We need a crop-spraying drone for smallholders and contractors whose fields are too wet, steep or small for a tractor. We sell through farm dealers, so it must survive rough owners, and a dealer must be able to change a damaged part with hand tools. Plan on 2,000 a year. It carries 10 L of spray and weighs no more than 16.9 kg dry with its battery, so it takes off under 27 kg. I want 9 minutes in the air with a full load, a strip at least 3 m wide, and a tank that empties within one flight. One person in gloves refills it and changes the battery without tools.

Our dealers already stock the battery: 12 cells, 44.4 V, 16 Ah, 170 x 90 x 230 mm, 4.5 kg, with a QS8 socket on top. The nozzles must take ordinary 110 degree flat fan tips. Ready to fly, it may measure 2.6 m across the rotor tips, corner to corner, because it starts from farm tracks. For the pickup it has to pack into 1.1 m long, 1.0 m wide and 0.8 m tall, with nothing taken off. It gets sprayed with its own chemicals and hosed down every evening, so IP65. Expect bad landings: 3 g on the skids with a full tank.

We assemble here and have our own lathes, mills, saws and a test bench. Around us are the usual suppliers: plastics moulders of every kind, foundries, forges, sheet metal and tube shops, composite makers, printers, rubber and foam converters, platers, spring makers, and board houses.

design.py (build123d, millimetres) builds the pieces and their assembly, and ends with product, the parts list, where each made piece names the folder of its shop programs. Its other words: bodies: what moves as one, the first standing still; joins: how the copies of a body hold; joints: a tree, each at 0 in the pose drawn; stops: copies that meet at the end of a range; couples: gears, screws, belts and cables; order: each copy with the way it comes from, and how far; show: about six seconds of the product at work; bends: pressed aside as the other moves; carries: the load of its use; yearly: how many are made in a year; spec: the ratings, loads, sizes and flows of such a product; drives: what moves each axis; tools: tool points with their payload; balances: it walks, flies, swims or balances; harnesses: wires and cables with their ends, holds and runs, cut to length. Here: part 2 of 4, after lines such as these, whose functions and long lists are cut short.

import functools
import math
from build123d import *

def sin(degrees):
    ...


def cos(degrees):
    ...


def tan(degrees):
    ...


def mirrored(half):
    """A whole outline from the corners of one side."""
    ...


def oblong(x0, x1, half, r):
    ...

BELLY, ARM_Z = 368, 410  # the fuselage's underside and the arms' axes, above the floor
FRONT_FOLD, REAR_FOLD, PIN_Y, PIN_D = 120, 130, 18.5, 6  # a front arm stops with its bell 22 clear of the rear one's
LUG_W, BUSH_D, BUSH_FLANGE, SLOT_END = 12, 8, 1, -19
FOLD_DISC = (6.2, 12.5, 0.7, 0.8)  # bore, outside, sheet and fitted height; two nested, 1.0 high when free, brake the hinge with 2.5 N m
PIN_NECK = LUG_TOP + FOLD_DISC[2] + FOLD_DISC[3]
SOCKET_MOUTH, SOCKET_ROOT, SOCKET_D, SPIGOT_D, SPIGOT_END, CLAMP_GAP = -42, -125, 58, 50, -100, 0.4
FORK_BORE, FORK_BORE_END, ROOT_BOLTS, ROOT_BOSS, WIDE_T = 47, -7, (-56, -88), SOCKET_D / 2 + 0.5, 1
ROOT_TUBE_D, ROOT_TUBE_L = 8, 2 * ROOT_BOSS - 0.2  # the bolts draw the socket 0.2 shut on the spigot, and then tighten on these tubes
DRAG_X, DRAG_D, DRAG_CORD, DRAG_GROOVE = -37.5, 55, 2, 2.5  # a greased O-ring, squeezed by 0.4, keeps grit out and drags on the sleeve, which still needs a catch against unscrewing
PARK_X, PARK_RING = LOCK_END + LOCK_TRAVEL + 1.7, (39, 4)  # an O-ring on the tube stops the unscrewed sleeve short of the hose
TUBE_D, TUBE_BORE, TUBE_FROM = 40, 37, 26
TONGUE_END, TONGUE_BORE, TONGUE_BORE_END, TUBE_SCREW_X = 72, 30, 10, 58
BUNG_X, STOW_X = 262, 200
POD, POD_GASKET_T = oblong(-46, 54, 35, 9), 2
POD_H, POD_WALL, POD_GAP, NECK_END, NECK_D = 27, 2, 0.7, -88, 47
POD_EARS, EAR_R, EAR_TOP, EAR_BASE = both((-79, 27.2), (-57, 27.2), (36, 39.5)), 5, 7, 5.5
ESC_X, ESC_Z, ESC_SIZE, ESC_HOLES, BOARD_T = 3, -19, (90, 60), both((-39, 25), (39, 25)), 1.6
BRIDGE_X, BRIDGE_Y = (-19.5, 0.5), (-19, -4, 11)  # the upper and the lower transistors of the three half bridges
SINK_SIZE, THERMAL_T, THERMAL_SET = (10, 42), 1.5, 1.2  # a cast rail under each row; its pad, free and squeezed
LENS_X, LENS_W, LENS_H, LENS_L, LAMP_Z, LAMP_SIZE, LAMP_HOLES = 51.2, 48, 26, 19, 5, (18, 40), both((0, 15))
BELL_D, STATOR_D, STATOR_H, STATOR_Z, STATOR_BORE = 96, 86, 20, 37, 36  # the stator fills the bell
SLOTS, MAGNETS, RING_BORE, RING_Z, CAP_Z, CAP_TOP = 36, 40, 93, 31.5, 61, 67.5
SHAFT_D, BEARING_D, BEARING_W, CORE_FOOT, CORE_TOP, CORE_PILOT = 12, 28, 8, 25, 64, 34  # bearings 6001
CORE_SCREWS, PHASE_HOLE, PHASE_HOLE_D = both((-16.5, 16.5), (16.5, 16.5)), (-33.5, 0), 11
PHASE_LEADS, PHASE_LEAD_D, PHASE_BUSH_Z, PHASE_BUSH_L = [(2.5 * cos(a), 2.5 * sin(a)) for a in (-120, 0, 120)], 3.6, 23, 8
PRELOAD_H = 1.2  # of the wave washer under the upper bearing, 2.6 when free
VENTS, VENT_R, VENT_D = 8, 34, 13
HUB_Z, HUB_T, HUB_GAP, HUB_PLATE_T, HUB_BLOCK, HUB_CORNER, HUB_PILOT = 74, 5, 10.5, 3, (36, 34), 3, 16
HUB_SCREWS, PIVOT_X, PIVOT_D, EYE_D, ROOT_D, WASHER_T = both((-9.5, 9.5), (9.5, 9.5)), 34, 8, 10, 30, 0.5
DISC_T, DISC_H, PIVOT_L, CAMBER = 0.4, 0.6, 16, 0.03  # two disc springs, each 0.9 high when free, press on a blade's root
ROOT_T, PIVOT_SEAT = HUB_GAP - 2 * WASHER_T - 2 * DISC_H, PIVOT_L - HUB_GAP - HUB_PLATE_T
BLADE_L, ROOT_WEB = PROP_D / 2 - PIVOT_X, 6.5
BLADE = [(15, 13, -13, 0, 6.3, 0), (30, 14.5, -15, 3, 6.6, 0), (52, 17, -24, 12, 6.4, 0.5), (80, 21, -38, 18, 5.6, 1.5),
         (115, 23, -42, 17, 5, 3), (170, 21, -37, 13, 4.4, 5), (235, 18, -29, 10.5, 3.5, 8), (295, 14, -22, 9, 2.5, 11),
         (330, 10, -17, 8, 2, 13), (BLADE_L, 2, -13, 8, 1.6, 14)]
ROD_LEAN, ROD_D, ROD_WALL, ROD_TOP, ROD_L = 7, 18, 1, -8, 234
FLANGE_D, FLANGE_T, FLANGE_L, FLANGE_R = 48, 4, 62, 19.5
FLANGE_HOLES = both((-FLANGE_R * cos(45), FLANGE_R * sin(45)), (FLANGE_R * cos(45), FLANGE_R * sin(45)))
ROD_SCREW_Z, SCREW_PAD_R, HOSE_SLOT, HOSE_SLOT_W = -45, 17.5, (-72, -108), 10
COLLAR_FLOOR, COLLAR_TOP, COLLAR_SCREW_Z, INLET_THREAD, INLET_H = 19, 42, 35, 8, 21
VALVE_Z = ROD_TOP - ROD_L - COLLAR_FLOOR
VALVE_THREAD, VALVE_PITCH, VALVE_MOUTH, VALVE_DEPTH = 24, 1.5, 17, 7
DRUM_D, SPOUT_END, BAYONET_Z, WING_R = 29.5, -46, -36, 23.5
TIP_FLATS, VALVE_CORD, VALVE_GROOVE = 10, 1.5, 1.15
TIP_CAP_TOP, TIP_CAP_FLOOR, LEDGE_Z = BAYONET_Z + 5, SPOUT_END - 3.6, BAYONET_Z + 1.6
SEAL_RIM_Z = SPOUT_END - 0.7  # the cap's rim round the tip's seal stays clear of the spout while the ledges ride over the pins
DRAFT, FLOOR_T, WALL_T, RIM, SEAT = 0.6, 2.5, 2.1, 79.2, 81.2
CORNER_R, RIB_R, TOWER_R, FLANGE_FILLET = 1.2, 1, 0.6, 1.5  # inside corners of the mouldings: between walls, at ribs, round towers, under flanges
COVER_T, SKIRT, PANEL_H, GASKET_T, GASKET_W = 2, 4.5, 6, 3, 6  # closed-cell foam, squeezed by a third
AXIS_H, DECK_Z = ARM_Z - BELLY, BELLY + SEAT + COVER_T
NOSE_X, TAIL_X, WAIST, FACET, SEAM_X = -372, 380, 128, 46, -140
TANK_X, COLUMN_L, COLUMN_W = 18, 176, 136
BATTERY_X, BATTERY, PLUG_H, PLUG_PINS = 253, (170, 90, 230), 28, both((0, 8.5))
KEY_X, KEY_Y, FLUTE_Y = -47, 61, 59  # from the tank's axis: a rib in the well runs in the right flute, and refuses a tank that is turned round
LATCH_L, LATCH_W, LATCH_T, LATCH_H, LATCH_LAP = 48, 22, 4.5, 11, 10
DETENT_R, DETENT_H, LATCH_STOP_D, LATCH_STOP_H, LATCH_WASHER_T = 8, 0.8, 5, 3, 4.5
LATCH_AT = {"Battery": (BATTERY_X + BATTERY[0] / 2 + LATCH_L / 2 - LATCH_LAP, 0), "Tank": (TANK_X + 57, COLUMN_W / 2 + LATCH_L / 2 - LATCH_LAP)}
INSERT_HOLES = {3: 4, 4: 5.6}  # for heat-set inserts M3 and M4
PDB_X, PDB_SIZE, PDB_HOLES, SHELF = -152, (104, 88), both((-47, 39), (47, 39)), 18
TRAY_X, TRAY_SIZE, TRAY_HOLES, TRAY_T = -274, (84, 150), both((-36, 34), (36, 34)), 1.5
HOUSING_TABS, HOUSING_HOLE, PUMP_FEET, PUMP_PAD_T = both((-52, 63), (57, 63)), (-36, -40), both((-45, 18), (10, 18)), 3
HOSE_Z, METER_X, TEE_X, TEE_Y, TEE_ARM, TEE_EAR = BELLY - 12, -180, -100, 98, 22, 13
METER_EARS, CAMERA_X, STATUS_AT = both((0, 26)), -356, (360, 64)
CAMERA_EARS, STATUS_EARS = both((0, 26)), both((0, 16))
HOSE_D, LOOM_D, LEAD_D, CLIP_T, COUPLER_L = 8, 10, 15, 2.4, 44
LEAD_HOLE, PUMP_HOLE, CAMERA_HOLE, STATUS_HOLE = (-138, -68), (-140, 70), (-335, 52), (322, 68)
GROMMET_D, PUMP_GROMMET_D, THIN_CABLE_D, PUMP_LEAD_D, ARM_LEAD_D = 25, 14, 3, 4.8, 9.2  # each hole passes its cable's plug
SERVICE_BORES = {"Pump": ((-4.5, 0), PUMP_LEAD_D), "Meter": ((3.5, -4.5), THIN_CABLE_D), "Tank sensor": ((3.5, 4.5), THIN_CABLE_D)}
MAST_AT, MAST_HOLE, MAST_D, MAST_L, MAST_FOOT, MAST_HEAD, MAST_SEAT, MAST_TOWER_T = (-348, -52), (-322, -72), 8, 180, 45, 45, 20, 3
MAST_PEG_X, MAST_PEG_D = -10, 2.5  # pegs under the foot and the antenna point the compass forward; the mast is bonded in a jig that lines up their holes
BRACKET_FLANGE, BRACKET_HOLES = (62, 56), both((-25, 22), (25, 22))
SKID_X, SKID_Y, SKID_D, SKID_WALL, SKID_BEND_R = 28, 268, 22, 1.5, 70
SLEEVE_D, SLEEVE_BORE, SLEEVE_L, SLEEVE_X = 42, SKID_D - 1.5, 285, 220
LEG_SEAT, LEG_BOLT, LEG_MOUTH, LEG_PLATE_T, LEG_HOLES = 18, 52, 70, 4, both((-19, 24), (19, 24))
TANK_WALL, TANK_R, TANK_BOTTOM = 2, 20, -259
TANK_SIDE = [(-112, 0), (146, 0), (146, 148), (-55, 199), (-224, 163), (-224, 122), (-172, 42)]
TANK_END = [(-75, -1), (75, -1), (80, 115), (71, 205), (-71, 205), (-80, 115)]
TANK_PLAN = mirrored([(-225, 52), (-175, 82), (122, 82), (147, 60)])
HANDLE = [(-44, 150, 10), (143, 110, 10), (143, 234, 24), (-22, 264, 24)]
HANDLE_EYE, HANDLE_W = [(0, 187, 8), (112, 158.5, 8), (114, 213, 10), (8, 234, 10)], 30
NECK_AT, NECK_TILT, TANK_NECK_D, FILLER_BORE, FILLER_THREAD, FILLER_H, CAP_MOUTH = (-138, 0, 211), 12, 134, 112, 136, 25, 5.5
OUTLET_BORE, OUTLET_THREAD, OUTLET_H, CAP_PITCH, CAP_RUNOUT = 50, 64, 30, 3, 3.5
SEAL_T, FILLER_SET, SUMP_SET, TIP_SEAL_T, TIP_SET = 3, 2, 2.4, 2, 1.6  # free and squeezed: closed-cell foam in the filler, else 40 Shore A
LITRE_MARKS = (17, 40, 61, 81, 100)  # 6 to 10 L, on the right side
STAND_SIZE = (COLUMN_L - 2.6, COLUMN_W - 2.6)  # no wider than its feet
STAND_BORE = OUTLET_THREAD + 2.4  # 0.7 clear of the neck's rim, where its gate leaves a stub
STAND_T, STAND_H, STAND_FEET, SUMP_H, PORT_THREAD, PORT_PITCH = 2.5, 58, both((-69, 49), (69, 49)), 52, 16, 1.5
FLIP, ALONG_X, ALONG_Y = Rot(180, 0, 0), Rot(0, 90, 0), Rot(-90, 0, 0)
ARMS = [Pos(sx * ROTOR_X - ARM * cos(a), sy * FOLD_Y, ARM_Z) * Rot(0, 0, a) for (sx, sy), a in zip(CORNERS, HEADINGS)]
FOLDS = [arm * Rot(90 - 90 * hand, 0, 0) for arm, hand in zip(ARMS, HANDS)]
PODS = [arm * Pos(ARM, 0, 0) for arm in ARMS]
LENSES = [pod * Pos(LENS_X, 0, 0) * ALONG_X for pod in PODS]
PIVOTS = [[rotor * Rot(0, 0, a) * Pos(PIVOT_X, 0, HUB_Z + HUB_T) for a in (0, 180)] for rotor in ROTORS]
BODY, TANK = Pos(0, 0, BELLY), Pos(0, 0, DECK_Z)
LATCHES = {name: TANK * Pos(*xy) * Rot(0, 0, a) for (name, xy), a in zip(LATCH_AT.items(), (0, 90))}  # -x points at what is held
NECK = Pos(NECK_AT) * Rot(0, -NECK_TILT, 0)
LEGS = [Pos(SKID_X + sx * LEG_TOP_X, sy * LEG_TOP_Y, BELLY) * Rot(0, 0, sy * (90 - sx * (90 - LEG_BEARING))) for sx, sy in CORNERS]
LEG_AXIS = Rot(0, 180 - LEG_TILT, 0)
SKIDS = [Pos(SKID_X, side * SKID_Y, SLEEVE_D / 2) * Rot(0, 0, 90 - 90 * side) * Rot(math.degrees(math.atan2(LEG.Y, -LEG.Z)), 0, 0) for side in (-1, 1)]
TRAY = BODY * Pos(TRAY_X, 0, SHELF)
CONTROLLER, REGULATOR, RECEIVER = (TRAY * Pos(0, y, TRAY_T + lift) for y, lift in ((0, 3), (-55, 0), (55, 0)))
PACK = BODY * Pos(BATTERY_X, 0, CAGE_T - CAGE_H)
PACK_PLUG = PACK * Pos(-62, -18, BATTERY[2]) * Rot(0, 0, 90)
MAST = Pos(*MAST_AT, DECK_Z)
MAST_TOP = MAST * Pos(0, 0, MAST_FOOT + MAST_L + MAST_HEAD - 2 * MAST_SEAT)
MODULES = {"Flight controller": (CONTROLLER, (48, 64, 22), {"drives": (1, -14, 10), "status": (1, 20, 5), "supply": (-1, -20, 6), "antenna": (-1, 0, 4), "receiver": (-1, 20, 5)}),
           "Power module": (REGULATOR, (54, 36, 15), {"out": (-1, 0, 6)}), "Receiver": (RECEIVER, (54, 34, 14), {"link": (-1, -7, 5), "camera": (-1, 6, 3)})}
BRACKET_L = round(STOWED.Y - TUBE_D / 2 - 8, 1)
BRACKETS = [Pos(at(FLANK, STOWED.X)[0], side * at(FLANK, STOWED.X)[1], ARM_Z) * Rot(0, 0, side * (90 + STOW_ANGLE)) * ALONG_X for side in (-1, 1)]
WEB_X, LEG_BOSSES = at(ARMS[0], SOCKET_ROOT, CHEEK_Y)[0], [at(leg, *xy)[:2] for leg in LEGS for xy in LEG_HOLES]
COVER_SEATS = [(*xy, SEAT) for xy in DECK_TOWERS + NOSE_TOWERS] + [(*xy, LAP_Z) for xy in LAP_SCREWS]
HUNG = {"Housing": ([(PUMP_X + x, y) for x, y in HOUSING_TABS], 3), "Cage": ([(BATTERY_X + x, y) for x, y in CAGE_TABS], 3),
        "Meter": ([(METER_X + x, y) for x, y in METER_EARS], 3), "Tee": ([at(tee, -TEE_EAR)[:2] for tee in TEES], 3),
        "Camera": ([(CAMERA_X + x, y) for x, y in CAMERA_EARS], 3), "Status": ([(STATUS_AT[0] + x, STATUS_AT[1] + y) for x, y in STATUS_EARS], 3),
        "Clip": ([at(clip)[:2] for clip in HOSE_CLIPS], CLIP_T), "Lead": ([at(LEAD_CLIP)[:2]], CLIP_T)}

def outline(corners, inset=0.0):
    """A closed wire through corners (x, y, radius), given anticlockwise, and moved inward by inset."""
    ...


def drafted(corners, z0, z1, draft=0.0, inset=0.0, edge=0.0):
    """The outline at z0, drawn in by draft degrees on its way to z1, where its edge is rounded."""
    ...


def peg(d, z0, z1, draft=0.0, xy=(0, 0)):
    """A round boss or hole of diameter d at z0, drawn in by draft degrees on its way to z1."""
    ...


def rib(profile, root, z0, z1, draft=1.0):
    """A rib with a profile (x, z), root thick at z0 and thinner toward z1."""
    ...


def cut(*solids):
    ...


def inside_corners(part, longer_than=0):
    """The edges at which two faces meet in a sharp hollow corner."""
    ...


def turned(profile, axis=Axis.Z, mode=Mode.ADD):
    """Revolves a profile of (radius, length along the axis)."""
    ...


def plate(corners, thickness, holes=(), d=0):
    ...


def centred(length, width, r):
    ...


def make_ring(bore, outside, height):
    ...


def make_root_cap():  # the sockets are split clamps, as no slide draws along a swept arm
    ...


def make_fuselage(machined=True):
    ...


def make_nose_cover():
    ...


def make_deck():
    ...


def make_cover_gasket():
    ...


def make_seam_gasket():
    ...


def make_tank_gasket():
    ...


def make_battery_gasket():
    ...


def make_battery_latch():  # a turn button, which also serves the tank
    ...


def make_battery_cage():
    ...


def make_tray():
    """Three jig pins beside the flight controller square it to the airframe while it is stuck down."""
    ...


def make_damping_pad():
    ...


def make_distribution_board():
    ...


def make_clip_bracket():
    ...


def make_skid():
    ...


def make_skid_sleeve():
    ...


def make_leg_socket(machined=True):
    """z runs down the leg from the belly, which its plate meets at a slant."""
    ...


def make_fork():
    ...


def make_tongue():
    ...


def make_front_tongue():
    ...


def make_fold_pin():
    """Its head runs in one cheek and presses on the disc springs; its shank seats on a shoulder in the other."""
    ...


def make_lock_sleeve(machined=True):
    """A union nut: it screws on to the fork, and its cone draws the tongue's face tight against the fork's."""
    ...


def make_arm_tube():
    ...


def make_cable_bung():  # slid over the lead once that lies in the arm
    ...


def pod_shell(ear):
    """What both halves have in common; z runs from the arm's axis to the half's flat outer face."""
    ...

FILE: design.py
def make_pod_top(machined=True):
    with BuildPart() as part:
        add(pod_shell(EAR_TOP))
        add(peg(58, POD_H - 1, POD_H - 3.5, 15))
        cut(peg(CORE_PILOT + 0.2, POD_H, POD_H - 4, -3), peg(PHASE_HOLE_D, POD_H, POD_H - 4, -3, PHASE_HOLE))
        cut(*[peg(4.5, POD_H, POD_H - 4, -3, xy) for xy in CORE_SCREWS])
        if machined:
            cut(*[peg(4, 0, EAR_TOP, 0, xy) for xy in POD_EARS])
    return part.part


def make_pod_gasket():  # closed-cell foam, squeezed by 30%
    (back, half, _), front = POD[-1], POD[1][0]
    with BuildPart() as part:
        with BuildSketch():
            add(Face(outline([(NECK_END, TUBE_D / 2), (back + 5, TUBE_D / 2), (back + 5, half - 5, 4), (front - 5, half - 5, 2), (front - 5, LENS_W / 2 + 1.5), (LENS_X, LENS_W / 2 + 1.5),
                              (LENS_X, LENS_W / 2), (front, LENS_W / 2), (front, half, 9), (back, half, 9), (back, NECK_D / 2 + 0.5), (NECK_END, NECK_D / 2 + 0.5)])))
        extrude(amount=POD_GASKET_T)
    return part.part


ESC_POSTS = [(ESC_X + x, y) for x, y in ESC_HOLES]
FLANGE_POSTS = [(FLANGE_R * cos(a), FLANGE_R * sin(a)) for a in range(0, 360, 90)]


def make_pod_base(machined=True):
    with BuildPart() as part:
        add(pod_shell(EAR_BASE))
        add([peg(7.5, POD_H - 1, -ESC_Z, 3, xy) for xy in ESC_POSTS] + [peg(7.5, POD_H - 1, 2 - ESC_Z, 3, xy) for xy in FLANGE_POSTS])
        add([Pos(x, -BRIDGE_Y[1], 0) * drafted(centred(*SINK_SIZE, 2), THERMAL_SET - ESC_Z, POD_H - 1, -3) for x in BRIDGE_X])
        cut(*[peg(4.5, 0, EAR_BASE, -2, xy) for xy in POD_EARS])
        if machined:
            cut(*[peg(3, -ESC_Z, POD_H, 0, xy) for xy in ESC_POSTS + FLANGE_POSTS])
    return part.part


def make_speed_controller():
    return plate(centred(*ESC_SIZE, 5), BOARD_T, ESC_HOLES, 3.2)


def make_thermal_pad():
    return plate(centred(*SINK_SIZE, 2), THERMAL_T)


def make_phase_bush():  # squeezed in the pod's roof, it closes on each lead
    with BuildPart() as part:
        add(peg(PHASE_HOLE_D + 0.6, 0, PHASE_BUSH_L))
        cut(*[peg(PHASE_LEAD_D, 0, PHASE_BUSH_L, 0, xy) for xy in PHASE_LEADS])
    return part.part


def lens_room(wall=1.8):
    return drafted(centred(LENS_H, LENS_W, 9), -1.5, LENS_L - wall, 1, wall, 7 - wall)


def make_lens():
    with BuildPart() as part:
        add([drafted(centred(LENS_H + 3, LENS_W + 3, 10), -1.5, 0, DRAFT), drafted(centred(LENS_H, LENS_W, 9), 0, LENS_L, 1, edge=7)])
        cut(lens_room())
        add([peg(4.2, LAMP_Z + BOARD_T, LENS_L - 1, -1, xy) for xy in LAMP_HOLES])
        cut(*[peg(1.9, LAMP_Z, LENS_L - 3, DRAFT, xy) for xy in LAMP_HOLES])
    return part.part


def make_lamp_board():
    return plate(centred(*LAMP_SIZE, 6), BOARD_T, LAMP_HOLES, 2.4)


# ---- Motor and propeller
CORE_PROFILE = [(CORE_PILOT / 2 - 0.4, CORE_FOOT), (CORE_PILOT / 2, CORE_FOOT + 0.4), (CORE_PILOT / 2, POD_H), (BELL_D / 2 - 2, POD_H), (BELL_D / 2 - 1, POD_H + 1),
                (BELL_D / 2 - 1, POD_H + 2), (28, POD_H + 2), (28, POD_H + 6), (19.5, POD_H + 6), (19.5, STATOR_Z), (STATOR_BORE / 2 - 0.02, STATOR_Z),
                (STATOR_BORE / 2 - 0.02, CORE_TOP - 1), (STATOR_BORE / 2 - 1, CORE_TOP)]
CORE_SHOULDER_D, SPACER_D, SPACER_L = 25, 16, CORE_TOP - CORE_FOOT - 2 * BEARING_W
RING_SEAT_D, JOURNAL_D, BELL_SEAT_D = RING_BORE + 0.09, SHAFT_D + 0.005, SHAFT_D + 0.045  # shrunk on; k5; pressed in
CAP_OUTSIDE = [(BELL_D / 2, CAP_Z + 1.5), (41, CAP_TOP), (18, CAP_TOP), (18, HUB_Z - 0.5), (17.5, HUB_Z)]
CAP_SPIGOT = [(RING_BORE / 2 - 0.4, CAP_Z - 3), (RING_SEAT_D / 2, CAP_Z - 2.5), (RING_SEAT_D / 2, CAP_Z), (BELL_D / 2, CAP_Z)]
CAP_INSIDE = [(SHAFT_D / 2, CORE_TOP + 1), (41, CORE_TOP + 1), (44.5, CAP_Z + 1.5), (44.5, CAP_Z - 3)]
SHAFT_END, SHAFT_TAP = CORE_FOOT + 0.6, 12
SHAFT_PROFILE = [(SHAFT_D / 2 - 0.5, SHAFT_END), (JOURNAL_D / 2, SHAFT_END + 1), (JOURNAL_D / 2, CORE_TOP + 1), (BELL_SEAT_D / 2, CORE_TOP + 1), (BELL_SEAT_D / 2, HUB_Z),
                 (HUB_PILOT / 2 - 0.03, HUB_Z), (HUB_PILOT / 2 - 0.03, HUB_Z + 2.5), (HUB_PILOT / 2 - 0.5, HUB_Z + 3)]


def bearing_seat(mouth, inward):
    """The lower bearing takes the thrust and is pressed in, M7; the upper one slides in, H7, and its retaining compound sets under a wave washer's preload."""
    r, depth = (BEARING_D / 2 - 0.005, BEARING_W) if inward > 0 else (BEARING_D / 2 + 0.01, BEARING_W + PRELOAD_H)
    return [(r + 0.4, mouth), (r, mouth + 0.4 * inward), (r, mouth + depth * inward), (CORE_SHOULDER_D / 2, mouth + depth * inward)]


def make_motor_core():
    with BuildPart() as part:
        turned([*CORE_PROFILE, *bearing_seat(CORE_TOP, -1), *bearing_seat(CORE_FOOT, 1)[::-1]])
        cut(*[peg(4, POD_H, POD_H + 6, 0, xy) for xy in CORE_SCREWS], peg(PHASE_HOLE_D + 0.5, POD_H, POD_H + 6, 0, PHASE_HOLE))
    return part.part


def make_bell_cap():
    with BuildPart() as part:
        turned([*CAP_SPIGOT, *CAP_OUTSIDE, (CAP_INSIDE[0][0], HUB_Z), *CAP_INSIDE])
        with Locations((0, 0, CAP_TOP)), PolarLocations(VENT_R, VENTS):
            Hole(VENT_D / 2, 3)
        cut(*[peg(4, HUB_Z, CORE_TOP, 0, xy) for xy in HUB_SCREWS])
    return part.part


def make_motor_shaft():
    with BuildPart() as part:
        turned([(2.5, SHAFT_END), *SHAFT_PROFILE, (0, HUB_Z + 3), (0, SHAFT_END + SHAFT_TAP + 3),
                (2.1, SHAFT_END + SHAFT_TAP + 3), (2.1, SHAFT_END + SHAFT_TAP), (2.5, SHAFT_END + SHAFT_TAP)])
    return part.part


def make_bearing_spacer():
    """It takes the press's force and the shaft screw's pull from inner ring to inner ring, past the balls."""
    return make_ring(SHAFT_D + 0.2, SPACER_D, SPACER_L)


def make_stator():
    with BuildPart() as part:
        with BuildSketch(Plane.XY.offset(STATOR_Z)):
            Circle(31)
            with PolarLocations(36, SLOTS):
                Rectangle(STATOR_D - 72.2, 2.4)
            Circle(STATOR_BORE / 2, mode=Mode.SUBTRACT)
            with PolarLocations(24, 12):
                Circle(3.5, mode=Mode.SUBTRACT)
        extrude(amount=STATOR_H)
        with Locations((0, 0, STATOR_Z + STATOR_H / 2)), PolarLocations(36.5, SLOTS):
            Box(9.5, 5, STATOR_H + 6)  # coils
    return part.part


def make_magnet_ring():
    with BuildPart() as part:
        turned([(RING_BORE / 2, RING_Z), (BELL_D / 2, RING_Z), (BELL_D / 2, CAP_Z), (RING_BORE / 2, CAP_Z)])
        with Locations((0, 0, STATOR_Z + STATOR_H / 2)), PolarLocations(STATOR_D / 2 + 2.1, MAGNETS):
            Box(3.2, 5.6, STATOR_H)
    return part.part


HUB_OUTLINE = mirrored([(-PIVOT_X - 11, 9.5, 9), (-HUB_BLOCK[0] / 2, HUB_BLOCK[1] / 2 + 1, 10), (HUB_BLOCK[0] / 2, HUB_BLOCK[1] / 2 + 1, 10), (PIVOT_X + 11, 9.5, 9)])
PIVOT_HOLES = [(-PIVOT_X, 0), (PIVOT_X, 0)]


def make_hub():
    with BuildPart() as part:
        extrude(Face(outline(HUB_OUTLINE)), HUB_T)
        extrude(Face(outline(centred(*HUB_BLOCK, HUB_CORNER))), HUB_T + HUB_GAP)
        Hole(HUB_PILOT / 2)
        with Locations(*HUB_SCREWS):
            Hole(4.3 / 2)
        with Locations(*PIVOT_HOLES):
            Hole(6.2 / 2)
        cut(*[peg(PIVOT_D, HUB_T, HUB_T - PIVOT_SEAT, 0, xy) for xy in PIVOT_HOLES])
    return part.part


def make_hub_plate():
    with BuildPart() as part:
        add(plate(HUB_OUTLINE, HUB_PLATE_T, HUB_SCREWS, 4.5))
        with Locations((0, 0), *PIVOT_HOLES):
            Hole(PIVOT_D / 2 + 0.1)
    return part.part


def blade_plane(row, hand):
    """The plane of a section: x along the chord from its middle, y toward the upper face."""
    station, nose, tail, pitch, _, rise = row
    chord = Vector(0, hand * cos(pitch), sin(pitch))
    return Plane(Vector(station, 0, rise) + chord * ((nose + tail) / 2), x_dir=chord, z_dir=(hand, 0, 0))


def camber(row, a):
    """The height of a section's mean line; a runs from 0 at the nose to 180 at the tail."""
    return CAMBER * (row[1] - row[2]) * min(row[3] / 8, 1) * sin(a) ** 2


def blade(hand):
    """hand 1 runs anticlockwise, seen from above."""
    sections = []
    for row in BLADE:
        half, thick = (row[1] - row[2]) / 2, row[4]
        foil = [(half * cos(a), thick / 2 * sin(a) * (0.94 + 0.3 * cos(a)) + camber(row, a)) for a in range(-90, 270, 20)]
        sections.append(Wire([blade_plane(row, hand) * Edge.make_spline([Vector(*p) for p in foil], periodic=True, parameters=list(range(len(foil) + 1)))]))
    with BuildPart() as part:
        add(drafted(mirrored([(-ROOT_D / 2, ROOT_D / 2, ROOT_D / 2 - 0.5), (24, ROOT_D / 2, 2)]), -ROOT_WEB / 2, ROOT_WEB / 2))
        add([peg(16.2, side * ROOT_WEB / 2, side * ROOT_T / 2, 5) for side in (-1, 1)])
        add(Solid.make_loft(sections))
        Hole(EYE_D / 2 - 0.02)
    return part.part


def make_blade_ccw():
    return blade(1)


def make_blade_cw():
    return blade(-1)


# ---- Drop nozzle
def make_rod_flange(machined=True):
    pod = Rot(0, ROD_LEAN, 0)
    with BuildPart() as part:
        add(peg(ROD_D + 7, 5, -FLANGE_L, DRAFT))
        add(pod * peg(100, 0, -100), mode=Mode.INTERSECT)
        add(peg(FLANGE_D, 5, -10, 1) & (pod * peg(100, 0, -FLANGE_T)))
        fillet(inside_corners(part), FLANGE_FILLET)
        cut(peg(ROD_D - 0.2, -FLANGE_L, ROD_TOP, DRAFT), peg(ROD_D - 2, ROD_TOP, 5, -DRAFT))
        if machined:
            cut(peg(ROD_D + 0.1, ROD_TOP, -FLANGE_L), Pos(0, 0, ROD_SCREW_Z) * ALONG_X * peg(3.2, 20, -20))
            cut(*[pod * peg(3.4, 0, -FLANGE_T, 0, xy) for xy in FLANGE_HOLES])
    return part.part


ROD_HOLES = [(a, z) for a in range(45, 360, 90) for z in (ROD_SCREW_Z, VALVE_Z + COLLAR_SCREW_Z)]  # half of them serve, by the arm's hand


def make_drop_rod():
    with BuildPart() as part:
        add(Pos(0, 0, ROD_TOP - ROD_L) * make_ring(ROD_D - 2 * ROD_WALL, ROD_D, ROD_L))
        with BuildSketch(Plane.YZ):  # the hose goes in here and runs down inside
            with Locations((0, sum(HOSE_SLOT) / 2)):
                SlotCenterToCenter(HOSE_SLOT[0] - HOSE_SLOT[1], HOSE_SLOT_W, rotation=90)
        extrude(amount=ROD_D, mode=Mode.SUBTRACT)
        cut(*[Pos(0, 0, z) * Rot(0, 0, a) * ALONG_X * peg(3.1, 0, ROD_D) for a, z in ROD_HOLES])
    return part.part


def valve_room():
    return ALONG_X * (peg(VALVE_THREAD - VALVE_PITCH, VALVE_MOUTH, -10, DRAFT) - peg(8.4, -11, 4, 1) - drafted(oblong(0, 14, 2.6, 1), -11, 2.6, DRAFT) + peg(4.5, 5, -9, 1))


def make_nozzle_body(machined=True):
    """Liquid comes down the inlet into the drum, lifts the drip valve off the seat, and leaves through the seat and the spout."""
    with BuildPart() as part:
        turned([(0, SPOUT_END), (10, SPOUT_END), (10, -19), (4.8, -17), (4.8, 0), (7, 0), (7, COLLAR_FLOOR - 2.5), (ROD_D / 2 + 3, COLLAR_FLOOR - 1.5), (ROD_D / 2 + 3, COLLAR_TOP), (0, COLLAR_TOP)])
        add(ALONG_X * peg(DRUM_D, 0, VALVE_MOUTH, 1))
        turned([(0, 0), (DRUM_D / 2, 0), (DRUM_D / 2 - 0.3, -10), (12, -12.5), (0, -12.5)], Axis.X)
        add([Pos(0, 0, BAYONET_Z) * ALONG_X * peg(4, 0, x) for x in (-13.3, 13.3)])
        add([Pos(0, 0, COLLAR_SCREW_Z) * ALONG_X * peg(7.5, 0, x, 1) for x in (-SCREW_PAD_R, SCREW_PAD_R)])
        cut(valve_room(), *[Pos(0, 0, COLLAR_SCREW_Z) * ALONG_X * peg(2.3, side * SCREW_PAD_R, side * (ROD_D / 2 + 2), DRAFT) for side in (-1, 1)])
        cut(peg(ROD_D - 0.6, COLLAR_FLOOR, COLLAR_TOP, -DRAFT), peg(INLET_THREAD - 1, COLLAR_FLOOR, 9, DRAFT))
        cut(peg(12.6, SPOUT_END, -20.5, DRAFT), peg(5, -20.5, -13, 1), peg(2.9, -13, 0, DRAFT))
        if machined:
            cut(ALONG_X * peg(VALVE_THREAD, VALVE_MOUTH, VALVE_MOUTH - VALVE_DEPTH), Pos(0, 0, COLLAR_SCREW_Z) * ALONG_X * peg(3, -20, 20))
            cut(peg(ROD_D + 0.1, COLLAR_FLOOR, COLLAR_TOP), peg(INLET_THREAD, COLLAR_FLOOR, COLLAR_FLOOR - 7.5))
    return part.part


def bayonet_arcs(r, half, z0, z1, draft):
    return [Rot(0, 0, a) * (drafted(mirrored([(5.8, half), (20, half)]), z0, z1, draft) & peg(2 * r, z0, z1, draft)) for a in (0, 180)]


def bayonet_stops():
    return [Rot(0, 0, a) * drafted([(9.8, -5.5), (14.5, -5.5), (14.5, -2), (10.4, -2)], LEDGE_Z, BAYONET_Z - 2.5, DRAFT) for a in (0, 180)]


def bayonet_windows():
    """Their ends and inner sides lean by 3 degrees, as steel shuts on steel there."""
    low = TIP_CAP_FLOOR - 5
    ring = peg(28, LEDGE_Z, low, -DRAFT) - peg(20.3, LEDGE_Z, low, 3)
    return [(arc & ring) - bayonet_stops() for arc in bayonet_arcs(15, 8.2, LEDGE_Z, low, -3)]


def bayonet_notches():
    """Under each ledge, the ramp by which the pin comes in and the notch where it rests."""
    ramp = Solid.extrude(Face(Wire.make_polygon([(4, 2.5, LEDGE_Z), (4, 8.2, LEDGE_Z), (4, 8.2, LEDGE_Z + 1.4)])), (12, 0, 0))
    ramp &= peg(27.6, LEDGE_Z, TIP_CAP_TOP) - peg(20.3, LEDGE_Z, TIP_CAP_TOP)
    return [Rot(0, 0, a) * room for a in (0, 180) for room in (ramp, Pos(0, 0, BAYONET_Z) * ALONG_X * peg(4, 10.16, 13.5))]


def make_nozzle_cap():
    """A quarter-turn cap: its two ledges ride over the body's pins, which drop into their notches against the stops. Two flats turn the tip with it."""
    top, floor = TIP_CAP_TOP, TIP_CAP_FLOOR
    with BuildPart() as part:
        turned([(14, top), (16.8, top), (16.3, floor - 1.5), (15.4, floor - 2.5), (9.1, floor - 2.5), (8.5, floor - 9), (6.6, floor - 9), (6.3, floor),
                (8.1, floor), (8.2, SEAL_RIM_Z), (9.8, SEAL_RIM_Z), (10, floor), (13.7, floor)])
        wing = rib([(15, top), (WING_R, top), (WING_R - 0.7, floor + 4), (15, floor - 1)], 3.2, top, floor - 2)
        add([Rot(0, 0, a) * wing for a in (0, 180)])
        add([Rot(0, 0, a) * peg(3, top, floor + 1, 1, (16.6, 0)) for a in range(0, 360, 30) if a % 180])
        add([arc - peg(20.6, top, LEDGE_Z, 1) for arc in bayonet_arcs(14.5, 8, top, LEDGE_Z, -1)])
        add(bayonet_stops())
        add([Rot(0, 0, a) * drafted(mirrored([(TIP_FLATS / 2 + 0.1, 5), (6.9, 4.5)]), floor, floor - 8, DRAFT) for a in (0, 180)])
        cut(*bayonet_windows(), *bayonet_notches())
    return part.part


# ---- Tank
@functools.cache
def tank_core():
    """The faceted head, less its edge radius all round."""
    side, end, plan = (Rot(0, 0, a) * Rot(b, 0, 0) * drafted(corners, -400, 400, 0, TANK_R) for corners, a, b in ((TANK_SIDE, 0, 90), (TANK_END, 90, 90), (TANK_PLAN, 0, 0)))
    return (side & end & plan).solid()


def tank_body(inset=0.0):
    """The tank's outside, or with inset its room."""
    a, b = COLUMN_L / 2, COLUMN_W / 2
    column = [(-a, -b, 20), (-46, -b, 12), (-34, 6 - b, 12), (34, 6 - b, 12), (46, -b, 12), (a, -b, 20),
              (a, b, 20), (40, b, 12), (26, FLUTE_Y, 12), (KEY_X - 3, FLUTE_Y, 12), (KEY_X - 16, b, 12), (-a, b, 20)]
    pocket = Pos(LATCH_AT["Tank"][0], b - LATCH_LAP - 1.5 - inset, 6.7) * ALONG_Y * drafted(centred(52, 14, 4), 0, 30, -1, -inset)  # for the latch
    with BuildPart() as handle:
        extrude(Plane.XZ * Face(outline(HANDLE, inset), [outline(HANDLE_EYE, -inset)]), HANDLE_W / 2 - inset, both=True)
        fillet(handle.edges().filter_by(Plane.XZ), 8 - inset)
    with BuildPart() as body:
        add(tank_core().offset_3d([], TANK_R - inset))
        add(Pos(TANK_X, 0, 0) * drafted(column, 20, TANK_BOTTOM + inset, 0, inset, 8 - inset))
        neck = peg(TANK_NECK_D - 2 * inset, -55, -inset)
        add(NECK * neck.fillet(6 - inset, neck.edges().group_by(Axis.Z)[-1]))
        fillet(body.edges(Select.NEW), 3 + inset)
        add(handle.part)
        cut(pocket)
        if not inset:
            (y0, z0), (y1, z1) = TANK_END[1:3]
            add([Pos(-60, y0 + (y1 - y0) * (z - z0) / (z1 - z0), z) * ALONG_Y * drafted(centred(60 if z == LITRE_MARKS[-1] else 24, 3, 1), -0.5, 0.5, 20) for z in LITRE_MARKS])
    return body.part


def make_tank():
    with BuildPart() as part:
        add(tank_body())
        cut(tank_body(TANK_WALL))
        cut(Pos(TANK_X, 0, 0) * (drafted(centred(COLUMN_L, COLUMN_W, 20), TANK_WALL + 0.5, -1, 45) & drafted(centred(300, 108, 1), -2, 5)))  # the wall rounds the shoulder
        cut(NECK * peg(FILLER_BORE, 1, -5), peg(OUTLET_BORE, TANK_BOTTOM - 1, TANK_BOTTOM + 5, 0, (TANK_X, 0)))
    return part.part


def spud_profile(bore, thread, height, machined=True):
    """A threaded neck that is spin-welded on the tank, with a pilot in the tank's opening."""
    r, pilot, stock = thread / 2, bore / 2 - 0.2, 0 if machined else 0.25
    return [(pilot - 2.5, -6), (pilot - 0.1, -6), (pilot, 0), (r + 0.5, 0), (r + 0.5, 0.4), (r + 2 * stock, 0.5), (r + stock, height - 8),
            (r - 2.2, height - 7.2), (r - 2.3, height), (r - 4.3, height), (r - 4.6, 3), (pilot - 2.3, 3)]


def make_filler_neck(machined=True):
    with BuildPart() as part:
        turned(spud_profile(FILLER_BORE, FILLER_THREAD, FILLER_H, machined))
    return part.part


def make_outlet_neck(machined=True):
    with BuildPart() as part:
        turned(spud_profile(OUTLET_BORE, OUTLET_THREAD, OUTLET_H, machined))
    return part.part


def cap_bore(thread, mouth, height, seal, machined=True):
    """The thread is cut into a moulded bore of its core diameter."""
    r, crest = thread / 2, thread / 2 - 0.55 * CAP_PITCH
    return [(crest - 0.1, height + seal), (crest, height - CAP_RUNOUT), *([(r, height - CAP_RUNOUT), (r, mouth)] if machined else [(crest + 0.22, mouth)])]


def make_filler_cap(machined=True):
    r, mouth, top = FILLER_THREAD / 2, CAP_MOUTH, FILLER_H + FILLER_SET + 3
    with BuildPart() as part:
        turned([(6, top - 3), *cap_bore(FILLER_THREAD, mouth, FILLER_H, FILLER_SET, machined), (r + 3, mouth), (r + 2.5, top - 2), (r + 0.5, top), (6, top)])
        grip = rib([(r + 1.5, mouth), (r + 5.5, mouth), (r + 4.8, top - 5), (r + 1.5, top - 2)], 3.5, mouth, top)
        with PolarLocations(0, 24):
            add(grip)
    return part.part


def make_sump_cap(machined=True):
    """It stays clear of the stand, and tightens on its seal alone."""
    r, port = OUTLET_THREAD / 2, (PORT_THREAD / 2,) * 2 if machined else (7.1, 6.9)
    with BuildPart() as part:
        turned([(port[0], SUMP_H - 9), (11, SUMP_H - 9), (11.2, SUMP_H - 3), (r - 6.5, SUMP_H - 3), (r - 6, OUTLET_H + SUMP_SET), *cap_bore(OUTLET_THREAD, CAP_MOUTH, OUTLET_H, SUMP_SET, machined),
                (r + 3, CAP_MOUTH), (r + 2.5, OUTLET_H + 3.8), (r - 3, OUTLET_H + 6.3), (r - 3.5, SUMP_H - 2), (r - 5.5, SUMP_H), (port[1], SUMP_H)])
        grip = rib([(r + 1.5, CAP_MOUTH), (r + 6, CAP_MOUTH), (r + 4.5, SUMP_H - 4), (r - 4.5, SUMP_H - 3), (r - 4.5, OUTLET_H + 3), (r + 1.5, OUTLET_H + 2.5)], 3, CAP_MOUTH, SUMP_H, DRAFT)
        with PolarLocations(0, 12):
            add(grip)
    return part.part


def make_tank_stand():
    """z runs down from the tank's bottom, to which it is welded; a lug in the right flute squares it. The feet's cones lead the tank into its well."""
    with BuildPart() as part:
        add(drafted(centred(*STAND_SIZE, 18), 0, STAND_T, 9))
        add(Pos(-8, -FLUTE_Y - 1.5) * drafted(centred(56, 2.6, 1), 0, -14, 1))
        add([peg(36, 0, STAND_H, 9, xy) for xy in STAND_FEET])
        for y in (-49, 49):
            add(Pos(0, y, 0) * rib([(-56, 1), (56, 1), (56, 20), (38, 8), (-38, 8), (-56, 20)], 2.2, 1, 21))
        cut(*[peg(31.5, 0, STAND_H - STAND_T, 9, xy) for xy in STAND_FEET], peg(STAND_BORE, 0, STAND_T))
        cut(*[Pos(x, 0, 0) * drafted(centred(30, 46, 8), 0, STAND_T) for x in (-62, 62)])
        cut(Pos(KEY_X + 2, -FLUTE_Y - 10) * drafted(centred(13, 20, 3), 0, STAND_T))
    return part.part


def make_filler_seal():
    return make_ring(FILLER_THREAD - 14, FILLER_THREAD - 2.5, SEAL_T)


def make_sump_seal():
    return make_ring(OUTLET_THREAD - 12, OUTLET_THREAD - 4, SEAL_T)


def make_tip_seal():
    return make_ring(8, 16, TIP_SEAL_T)


# ---- Bought parts
HEADS = {"ISO4762": {3: (5.5, 3), 4: (7, 4), 5: (8.5, 5)}, "ISO7380": {3: (5.7, 1.65), 4: (7.6, 2.2), 5: (9.5, 2.75)},
         "TAPPING": {2.2: (4.2, 1.8), 2.9: (5.5, 2.4), 3.5: (6.6, 2.9)}}


def make_screw(standard, d, length):
    across, high = HEADS[standard][d]
    crown = [(across / 2, 0.9 * high), (0.45 * across, high)] if standard == "ISO4762" else [(across / 2, 0.3 * high), (0.25 * across, high)]
    with BuildPart() as part:
        turned([(0, -length), (0.38 * d, -length), (d / 2, 0.12 * d - length), (d / 2, 0), (across / 2, 0), *crown, (0, high)])
        with BuildSketch(Plane.XY.offset(high)):
            RegularPolygon(0.36 * d, 6)
        extrude(amount=-0.55 * high, mode=Mode.SUBTRACT)
    return part.part

def make_lock_nut(d):
    flats, body, high = {3: (5.5, 2.4, 4), 4: (7, 3.2, 5), 5: (8, 4.7, 6.2), 6: (10, 5.2, 7)}[d]
    with BuildPart() as part:
        with BuildSketch():
            RegularPolygon(flats / 2, 6, major_radius=False)
        extrude(amount=body)
        add(peg(flats - 0.5, body, high, 15))
        Hole(d / 2)
    return part.part


def make_shoulder_screw(d, shoulder, thread, length, head, high):
    with BuildPart() as part:
        turned([(0, -length), (thread / 2, -length), (thread / 2, 0), (d / 2, 0), (d / 2, shoulder), (head / 2, shoulder), (head / 2, shoulder + high), (0, shoulder + high)])
        with BuildSketch(Plane.XY.offset(shoulder + high)):
            RegularPolygon(d / 4, 6, major_radius=False)
        extrude(amount=-0.6 * high, mode=Mode.SUBTRACT)
    return part.part


def make_insert(d):  # without the knurl that is melted into the boss
    with BuildPart() as part:
        turned([(d / 2, 0), (d / 2, -2 * d), (INSERT_HOLES[d] / 2, -2 * d), (INSERT_HOLES[d] / 2, 0)])
    return part.part


def make_disc_spring(bore, outside, sheet, high):
    with BuildPart() as part:
        turned([(bore / 2, 0), (bore / 2 + 0.5, 0), (outside / 2, high - sheet), (outside / 2, high), (outside / 2 - 0.5, high), (bore / 2, sheet)])
    return part.part


def make_o_ring(bore, cord):
    with BuildPart() as part:
        Torus((bore + cord) / 2, cord / 2)
    return part.part


def make_fold_bush():
    with BuildPart() as part:
        turned([(PIN_D / 2 + 0.01, -5), (BUSH_D / 2, -5), (BUSH_D / 2, 0), (6, 0), (6, BUSH_FLANGE), (PIN_D / 2 + 0.01, BUSH_FLANGE)])
    return part.part


def make_grommet(hole, panel, *bores):  # slit to each bore, and bedded in silicone
    r = hole / 2
    with BuildPart() as part:
        turned([(0, 2), (r + 2, 2), (r + 2, 0), (r, 0), (r, -panel), (r + 1, -panel), (r - 0.5, -panel - 2), (0, -panel - 2)])
        cut(*[peg(d, 2, -panel - 2, 0, xy) for xy, d in bores])
    return part.part


def clip_eye(d):
    return Pos(0, d / 2 + 8, -d / 2 - 1.3) * ALONG_X


def make_clip(d):
    """What it holds runs along x."""
    reach = clip_eye(d).position.Y
    with BuildPart() as part:
        add([drafted([(-5, -5, 3), (5, -5, 3), (5, reach), (-5, reach)], 0, -CLIP_T), clip_eye(d) * peg(d + 2.4, -5, 5)])
        cut(clip_eye(d) * peg(d, -5, 5), peg(3.8, 0, -3))
    return part.part


def make_arm_clip():
    centre = TUBE_D / 2 + 8
    with BuildPart() as part:
        with BuildSketch(Plane.XZ):
            Rectangle(22, 10, align=(Align.CENTER, Align.MIN))
            with Locations((0, centre)):
                Circle(TUBE_D / 2 + 3)
                Circle(TUBE_D / 2 + 0.1, mode=Mode.SUBTRACT)
            Polygon((-18.5, centre), (18.5, centre), (18.5, centre + 9), (26, centre + 25), (-26, centre + 25), (-18.5, centre + 9), align=None, mode=Mode.SUBTRACT)
        extrude(amount=8, both=True)
        cut(peg(4, 0, 9))
    return part.part


def make_plug_contact():  # QS8
    with BuildPart() as part:
        add(peg(8, PLUG_H, -22))
    return part.part


def make_battery():
    long, wide, high = BATTERY
    with BuildPart() as part:
        add(drafted(centred(long, wide, 7), high, 0, edge=4))
        with BuildSketch(Plane.XZ):  # handle
            with Locations((8, high)):
                RectangleRounded(96, 64, 12)
                RectangleRounded(76, 46, 5, mode=Mode.SUBTRACT)
        extrude(amount=9, both=True)
        with Locations(PACK.inverse() * PACK_PLUG):
            cut(drafted(centred(14.2, 33.2, 4), 0, -12), *[peg(8, 0, -23, 0, xy) for xy in PLUG_PINS])
    return part.part


def make_battery_plug():
    with BuildPart() as part:
        add([drafted(centred(14, 33, 4), 0, -12), drafted(centred(17, 36, 5), 0, PLUG_H, 2)])
        cut(*[peg(8, PLUG_H, -12, 0, xy) for xy in PLUG_PINS])
    return part.part


PUMP_PORT = (42, 35, 26)


def make_pump():
    x, y, z = PUMP_PORT
    with BuildPart() as part:
        add([drafted(oblong(-52, 17, 25, 5), 0, 9), Pos(0, 0, z) * ALONG_X * peg(48, -61, 14)])
        add(Pos(0, 0, z) * ALONG_X * drafted(centred(50, 50, 10), 14, 62, edge=5))
        add(Pos(x, 0, z) * ALONG_Y * peg(15, -y, y))
        add([Pos(x, y, z) * ALONG_X * peg(19, -9, 20), Pos(x, -y, z) * ALONG_X * peg(16, 9, -20)])
        cut(Pos(x, 0, z) * ALONG_Y * peg(7, -y, y), Pos(x, y, z) * ALONG_X * peg(7, -5, 20), Pos(x, -y, z) * ALONG_X * peg(6, 5, -20))
        cut(*[peg(4, 0, 8.5, 0, xy) for xy in PUMP_FEET])
    return part.part


def make_tank_sensor():
    """It sits on the suction elbow and tells when air comes instead of liquid."""
    with BuildPart() as part:
        add(drafted(oblong(-5, 17, 9, 2), 5, 19, edge=1.5))
        cut(ALONG_X * peg(19, -9, 20), ALONG_Y * peg(15.4, -10, 10))
    return part.part


def make_flow_meter():
    with BuildPart() as part:
        add([peg(38, 0, -24), drafted(centred(14, 64, 6), 0, -3), Pos(0, 0, HOSE_Z - BELLY) * ALONG_X * peg(14, -32, 32)])
        cut(Pos(0, 0, HOSE_Z - BELLY) * ALONG_X * peg(6, -32, 32), *[peg(3.9, 0, -3, 0, xy) for xy in METER_EARS])
    return part.part


def make_tee():
    """The run lies along y, the branch points to +x."""
    with BuildPart() as part:
        add([ALONG_Y * peg(13, -TEE_ARM, TEE_ARM), ALONG_X * peg(12, 0, TEE_ARM)])
        add([Rot(0, 0, a) * ALONG_X * peg(15, 9, TEE_ARM - 2) for a in (-90, 0, 90)])
        add([drafted(oblong(-TEE_EAR - 5, 3, 5, 2), BELLY - HOSE_Z - 3, BELLY - HOSE_Z), peg(6, 0, BELLY - HOSE_Z - 1)])
        cut(ALONG_Y * peg(6.5, -TEE_ARM, TEE_ARM), ALONG_X * peg(6, 0, TEE_ARM), peg(3.8, BELLY - HOSE_Z - 3, BELLY - HOSE_Z, 0, (-TEE_EAR, 0)))
    return part.part


def make_inlet_fitting():
    with BuildPart() as part:
        turned([(2.5, -6), (INLET_THREAD / 2, -6), (INLET_THREAD / 2, 0), (6.9, 0), (6.9, INLET_H - 2.5), (5, INLET_H - 2.5), (6, INLET_H), (3, INLET_H), (2.5, 2)])
    return part.part


def make_coupler():
    with BuildPart() as part:
        half = [(5, 3), (7.5, 6), (7.5, 18), (5.5, 18), (5.5, 20), (7, 20), (7, COUPLER_L / 2), (3, COUPLER_L / 2)]
        turned(half + [(r, -z) for r, z in half[::-1]])
    return part.part


def make_outlet_elbow():
    with BuildPart() as part:
        with BuildSketch():
            RegularPolygon(10, 6, major_radius=False)
        extrude(amount=6)
        add([peg(PORT_THREAD, 0, -8), peg(17, 6, 31), Pos(0, 0, 21) * ALONG_X * peg(20, -6, 30)])
        cut(peg(10, -8, 26), Pos(0, 0, 21) * ALONG_X * peg(7, 0, 30))
    return part.part


def make_screen(rim, d, depth):
    """A basket that is mesh all over"""
    with BuildPart() as part:
        turned([(d / 2 - 1, 1), (rim / 2, 1), (rim / 2, 0), (d / 2, 0), (0.42 * d, -depth), (0, -depth), (0, 1 - depth), (0.42 * d - 1, 1 - depth)])
        with Locations((0, 0, -depth)), PolarLocations(0.24 * d, 8):
            Box(0.22 * d, 0.08 * d, 3, mode=Mode.SUBTRACT)
    return part.part


def make_vent():
    with BuildPart() as part:
        turned([(1, 3), (8, 3), (9, 0), (6, 0), (6, -3), (7, -3), (5.5, -6), (1, -6)])
    return part.part


def make_drip_valve():
    with BuildPart() as part:
        turned([(0, -11), (9, -11), (9, -6), (VALVE_THREAD / 2, -6), (VALVE_THREAD / 2, 0), (19, 0), (19, 9), (16, 11), (9, 11), (8, 19), (0, 19)])
        with PolarLocations(19, 8):
            add(peg(4, 0, 9))
        cut(peg(VALVE_THREAD + 4, 0, VALVE_GROOVE) - peg(VALVE_THREAD, 0, VALVE_GROOVE))
    return part.part


def make_spray_tip():
    with BuildPart() as part:
        turned([(3, 0), (7.5, 0), (7.5, -2), (6.1, -2), (6.1, -11), (4, -14), (0.6, -14), (0.6, -11), (3, -9)])
        with Locations((0, 0, -14)):
            Box(1, 12, 3, mode=Mode.SUBTRACT)  # the fan lies across the line of flight
        with Locations((0, 0, -8)), PolarLocations(TIP_FLATS / 2 + 2, 2):
            Box(4, 12, 12, mode=Mode.SUBTRACT)
    return part.part


def module_socket(size, facing, y):
    return Pos(facing * size[0] / 2, y, size[2] / 2) * Rot(0, 90 * facing, 0)


def make_module(name):
    _, size, sockets = MODULES[name]
    with BuildPart() as part:
        add(drafted(centred(*size[:2], 4), 0, size[2], edge=1.5))
        for facing, y, pins in sockets.values():  # JST GH sockets
            with Locations(module_socket(size, facing, y)):
                Box(4.4, 1.25 * pins + 1.5, 6.4, mode=Mode.SUBTRACT)
    return part.part


def make_camera():
    with BuildPart() as part:
        add([drafted(centred(14, 64, 6), 0, -3), drafted(oblong(-26, 10, 19, 6), 0, -42, edge=5)])
        add(Pos(0, 0, -24) * ALONG_X * peg(22, -26, -38, 5))
        cut(*[peg(3.9, 0, -3, 0, xy) for xy in CAMERA_EARS])
    return part.part


def make_status_lamp():
    with BuildPart() as part:
        add([drafted(centred(12, 42, 5), 0, -3), peg(20, 0, -25, 10)])
        cut(*[peg(3.9, 0, -3, 0, xy) for xy in STATUS_EARS])
    return part.part


def make_antenna():
    with BuildPart() as part:
        turned([(0, 0), (40, 0), (49, 5), (49, 10), (42, 15), (24, 19), (0, 20)])
        add(peg(MAST_PEG_D, 0, -2, 1, (MAST_PEG_X, 0)))
    return part.part


# ---- Mast
MAST_FOOT_PROFILE = [(13.5, 0), (13.5, 3), (7, 8), (6, MAST_FOOT - 1), (5.5, MAST_FOOT)]
MAST_HEAD_PROFILE = [(13.5, 0), (13.5, 2), (6.5, 9), (6, MAST_HEAD - 1), (5.5, MAST_HEAD)]
MAST_TAP, MAST_PEG_DEPTH = 10, 2.5


def mast_peg_hole():
    return peg(MAST_PEG_D + 0.1, 0, MAST_PEG_DEPTH, 0, (MAST_PEG_X, 0))


def make_mast_foot():
    with BuildPart() as part:
        turned([(0, 0), *MAST_FOOT_PROFILE, (0, MAST_FOOT)])
        cut(peg(MAST_D + 0.1, MAST_FOOT, MAST_FOOT - MAST_SEAT), peg(5, 0, MAST_TAP), peg(4.2, 0, MAST_TAP + 3), mast_peg_hole())
    return part.part


def make_mast_head():
    with BuildPart() as part:
        turned([(0, 0), *MAST_HEAD_PROFILE, (0, MAST_HEAD)])
        cut(peg(MAST_D + 0.1, MAST_HEAD, MAST_HEAD - MAST_SEAT), mast_peg_hole())
    return part.part


def hung(name):
    spots, ear = HUNG[name]
    return [BODY * Pos(x, y, -ear) * FLIP for x, y in spots]


if __name__ == "__main__":
    fork, tongue, front_tongue, sleeve, tube = make_fork(), make_tongue(), make_front_tongue(), make_lock_sleeve(), make_arm_tube()
    pod_top, pod_base, lens, stator, magnets = make_pod_top(), make_pod_base(), make_lens(), make_stator(), make_magnet_ring()
    blade_cw, blade_ccw, nozzle, nozzle_cap, leg_socket = make_blade_cw(), make_blade_ccw(), make_nozzle_body(), make_nozzle_cap(), make_leg_socket()
    screw, nut = functools.cache(make_screw), functools.cache(make_lock_nut)
    pivots, wide_washer = [pivot for pair in PIVOTS for pivot in pair], make_ring(5.3, 15, WIDE_T)
    latch, thin_bore = make_battery_latch(), ((0, 0), THIN_CABLE_D)
    sides, leg_r = (Location(), FLIP), SKID_D / 2 + 4 - (LEG_BOLT + 15) * tan(0.8)
    assembly = Compound(children=[
        BODY * make_fuselage(),  # Fuselage-1
        BODY * make_nose_cover(),  # Nose cover-1
        BODY * make_deck(),  # Deck-1
        BODY * Pos(0, 0, SEAT - GASKET_T) * make_cover_gasket(),  # Cover gasket-1
        BODY * Pos(0, 0, SEAT - GASKET_T) * make_tank_gasket(),  # Tank gasket-1
        BODY * Pos(0, 0, SEAT - GASKET_T) * make_battery_gasket(),  # Battery gasket-1
        TANK * Pos(SEAM_X + GASKET_W / 2 + 0.5, 0, 0) * make_seam_gasket(),  # Seam gasket-1
        *[BODY * Pos(seat) * make_insert(3) for seat in COVER_SEATS],  # Insert
        *[BODY * Pos(seat) * Pos(0, 0, COVER_T) * screw("ISO7380", 3, 8) for seat in COVER_SEATS],  # Cover screw
        *[place * Pos(0, 0, -COVER_T) * make_insert(4) for place in LATCHES.values()],  # Latch insert
        LATCHES["Battery"] * latch,  # Battery latch-1
        LATCHES["Tank"] * latch,  # Tank latch-1
        *[place * Pos(0, 0, LATCH_T) * make_ring(5, 10, LATCH_WASHER_T) for place in LATCHES.values()],  # Latch washer
        *[place * Pos(0, 0, -COVER_T) * make_shoulder_screw(5, 10, 4, 8, 9, 4) for place in LATCHES.values()],  # Latch screw
        BODY * Pos(BATTERY_X, 0, 0) * make_battery_cage(),  # Battery cage-1
        *[place * screw("TAPPING", 3.5, 13) for place in hung("Cage")],  # Cage screw
        PACK * make_battery(),  # Battery-1
        PACK_PLUG * make_battery_plug(),  # Battery plug-1
        *[PACK_PLUG * Pos(x, y) * make_plug_contact() for x, y in PLUG_PINS],  # Plug contact
        BODY * Pos(*LEAD_HOLE, FLOOR_T) * make_grommet(GROMMET_D, FLOOR_T, ((0, 0), LEAD_D - 0.6)),  # Large grommet-1
        BODY * Pos(*PUMP_HOLE, FLOOR_T) * make_grommet(GROMMET_D, FLOOR_T, *SERVICE_BORES.values()),  # Service grommet-1
        *[BODY * Pos(*xy, FLOOR_T) * make_grommet(12, FLOOR_T, thin_bore) for xy in (CAMERA_HOLE, STATUS_HOLE)],  # Small grommet
        Pos(*MAST_HOLE, DECK_Z) * make_grommet(12, COVER_T, thin_bore),  # Cover grommet-1
        BODY * Pos(PDB_X, 0, SHELF) * make_distribution_board(),  # Distribution board-1
        *[BODY * Pos(PDB_X + x, y, SHELF + BOARD_T) * screw("TAPPING", 2.9, 9.5) for x, y in PDB_HOLES],  # Board screw
        TRAY * make_tray(),  # Tray-1
        *[TRAY * Pos(x, y, TRAY_T) * screw("TAPPING", 2.9, 9.5) for x, y in TRAY_HOLES],  # Tray screw
        TRAY * Pos(0, 0, TRAY_T) * make_damping_pad(),  # Damping pad-1
        CONTROLLER * make_module("Flight controller"),  # Flight controller-1
        REGULATOR * make_module("Power module"),  # Power module-1
        RECEIVER * make_module("Receiver"),  # Receiver-1
        BODY * Pos(CAMERA_X, 0, 0) * make_camera(),  # Camera-1
        *[place * screw("TAPPING", 3.5, 13) for place in hung("Camera")],  # Camera screw
        BODY * Pos(*STATUS_AT, 0) * make_status_lamp(),  # Status lamp-1
        *[place * screw("TAPPING", 3.5, 13) for place in hung("Status")],  # Status screw
        MAST * make_mast_foot(),  # Mast foot-1
        MAST * Pos(0, 0, -COVER_T - MAST_TOWER_T) * FLIP * wide_washer,  # Mast washer-1
        MAST * Pos(0, 0, -COVER_T - MAST_TOWER_T - WIDE_T) * FLIP * screw("ISO7380", 5, 14),  # Mast screw-1
        MAST * Pos(0, 0, MAST_FOOT - MAST_SEAT) * make_ring(MAST_D - 2, MAST_D, MAST_L),  # Mast-1
        MAST_TOP * FLIP * make_mast_head(),  # Mast head-1
        MAST_TOP * make_antenna(),  # Antenna-1
        *[place * make_clip_bracket() for place in BRACKETS],  # Clip bracket
        *[place * Pos(x, y, 3) * screw("ISO7380", 4, 12) for place in BRACKETS for x, y in BRACKET_HOLES],  # Bracket screw
        *[place * Pos(x, y, -WALL_T - 0.05 - (SEAT + 1 - AXIS_H + x) * tan(DRAFT)) * FLIP * nut(4) for place in BRACKETS for x, y in BRACKET_HOLES],  # Bracket nut
        *[place * Pos(0, 0, BRACKET_L) * make_arm_clip() for place in BRACKETS],  # Arm clip
        *[place * Pos(0, 0, BRACKET_L - 3) * FLIP * screw("ISO7380", 4, 10) for place in BRACKETS],  # Arm clip screw
        *[leg * LEG_AXIS * leg_socket for leg in LEGS],  # Leg socket
        *[leg * Pos(x, y, -LEG_PLATE_T) * FLIP * screw("ISO7380", 4, 12) for leg in LEGS for x, y in LEG_HOLES],  # Socket screw
        *[BODY * Pos(x, y) * FLIP * make_insert(4) for x, y in LEG_BOSSES],  # Leg insert
        *[place * make_skid() for place in SKIDS],  # Skid
        *[place * Pos(x - SLEEVE_L / 2, 0, 0) * ALONG_X * make_skid_sleeve() for place in SKIDS for x in (-SLEEVE_X, SLEEVE_X)],  # Skid sleeve
        *[leg * LEG_AXIS * Pos(0, leg_r, LEG_BOLT) * ALONG_Y * screw("ISO4762", 4, 35) for leg in LEGS],  # Leg bolt
        *[leg * LEG_AXIS * Pos(0, -leg_r, LEG_BOLT) * ALONG_Y * FLIP * nut(4) for leg in LEGS],  # Leg nut
        *[arm * Pos(SOCKET_ROOT, 0, 0) * ALONG_X * make_grommet(GROMMET_D, FLOOR_T, ((0, 0), ARM_LEAD_D)) for arm in ARMS],  # Root grommet
        *[fold * fork for fold in FOLDS],  # Fork
        *[arm * Pos(DRAG_X, 0, 0) * ALONG_X * make_o_ring(DRAG_D, DRAG_CORD) for arm in ARMS],  # Drag ring
        *[arm * make_root_cap() for arm in ARMS],  # Root cap
        *[arm * Pos(x, 0, -ROOT_BOSS) * make_ring(5.3, ROOT_TUBE_D, ROOT_TUBE_L) for arm in ARMS for x in ROOT_BOLTS],  # Root tube
        *[arm * side * Pos(x, 0, ROOT_BOSS) * wide_washer for arm in ARMS for x in ROOT_BOLTS for side in sides],  # Root washer
        *[arm * Pos(x, 0, ROOT_BOSS + WIDE_T) * screw("ISO4762", 5, 70) for arm in ARMS for x in ROOT_BOLTS],  # Root bolt
        *[arm * Pos(x, 0, -ROOT_BOSS - WIDE_T) * FLIP * nut(5) for arm in ARMS for x in ROOT_BOLTS],  # Root nut
        *[fold * Pos(0, PIN_Y, 0) * make_fold_pin() for fold in FOLDS],  # Fold pin
        *[fold * Pos(0, PIN_Y, PIN_NECK - z) * FLIP * make_disc_spring(*FOLD_DISC) for fold in FOLDS for z in (FOLD_DISC[2], 0)],  # Fold spring
        *[fold * tongue for fold in FOLDS[1:3]],  # Tongue
        *[fold * front_tongue for fold in FOLDS[::3]],  # Front tongue
        *[fold * Pos(0, PIN_Y, 0) * side * Pos(0, 0, LUG_W / 2) * make_fold_bush() for fold in FOLDS for side in sides],  # Fold bush
        *[arm * ALONG_X * sleeve for arm in ARMS],  # Lock sleeve
        *[arm * tube for arm in ARMS],  # Arm tube
        *[arm * Pos(PARK_X, 0, 0) * ALONG_X * make_o_ring(*PARK_RING) for arm in ARMS],  # Stop ring
        *[arm * side * Pos(TUBE_SCREW_X, 0, TUBE_D / 2) * screw("ISO7380", 3, 5) for arm in ARMS for side in sides],  # Tube screw
        *[arm * Pos(BUNG_X - 5, 0, 0) * ALONG_X * make_cable_bung() for arm in ARMS],  # Cable bung
        *[pod * pod_top for pod in PODS],  # Pod top
        *[pod * FLIP * pod_base for pod in PODS],  # Pod base
        *[pod * side * Pos(0, 0, -POD_GASKET_T / 2) * make_pod_gasket() for pod in PODS for side in sides],  # Pod gasket
        *[pod * Pos(x, y, -EAR_BASE) * FLIP * screw("ISO4762", 4, 12) for pod in PODS for x, y in POD_EARS],  # Clamp screw
        *[pod * Pos(x, BRIDGE_Y[1], ESC_Z - THERMAL_SET) * make_thermal_pad() for pod in PODS for x in BRIDGE_X],  # Thermal pad
        *[pod * Pos(ESC_X, 0, ESC_Z) * make_speed_controller() for pod in PODS],  # Speed controller
        *[pod * Pos(x, y, ESC_Z + BOARD_T) * screw("ISO7380", 3, 8) for pod in PODS for x, y in ESC_POSTS],  # Controller screw
        *[place * lens for place in LENSES],  # Lens
        *[place * Pos(0, 0, LAMP_Z) * make_lamp_board() for place in LENSES],  # Lamp board
        *[place * Pos(x, y, LAMP_Z) * FLIP * screw("TAPPING", 2.2, 6.5) for place in LENSES for x, y in LAMP_HOLES],  # Lamp screw
        *[pod * make_motor_core() for pod in PODS],  # Motor core
        *[pod * Pos(x, y, POD_H - 3.5) * FLIP * screw("ISO7380", 4, 10) for pod in PODS for x, y in CORE_SCREWS],  # Core screw
        *[pod * Pos(*PHASE_HOLE, PHASE_BUSH_Z) * make_phase_bush() for pod in PODS],  # Phase bush
        *[pod * Pos(0, 0, CORE_TOP - BEARING_W - PRELOAD_H) * make_ring(23, BEARING_D - 0.5, PRELOAD_H) for pod in PODS],  # Wave washer
        *[pod * stator for pod in PODS],  # Stator
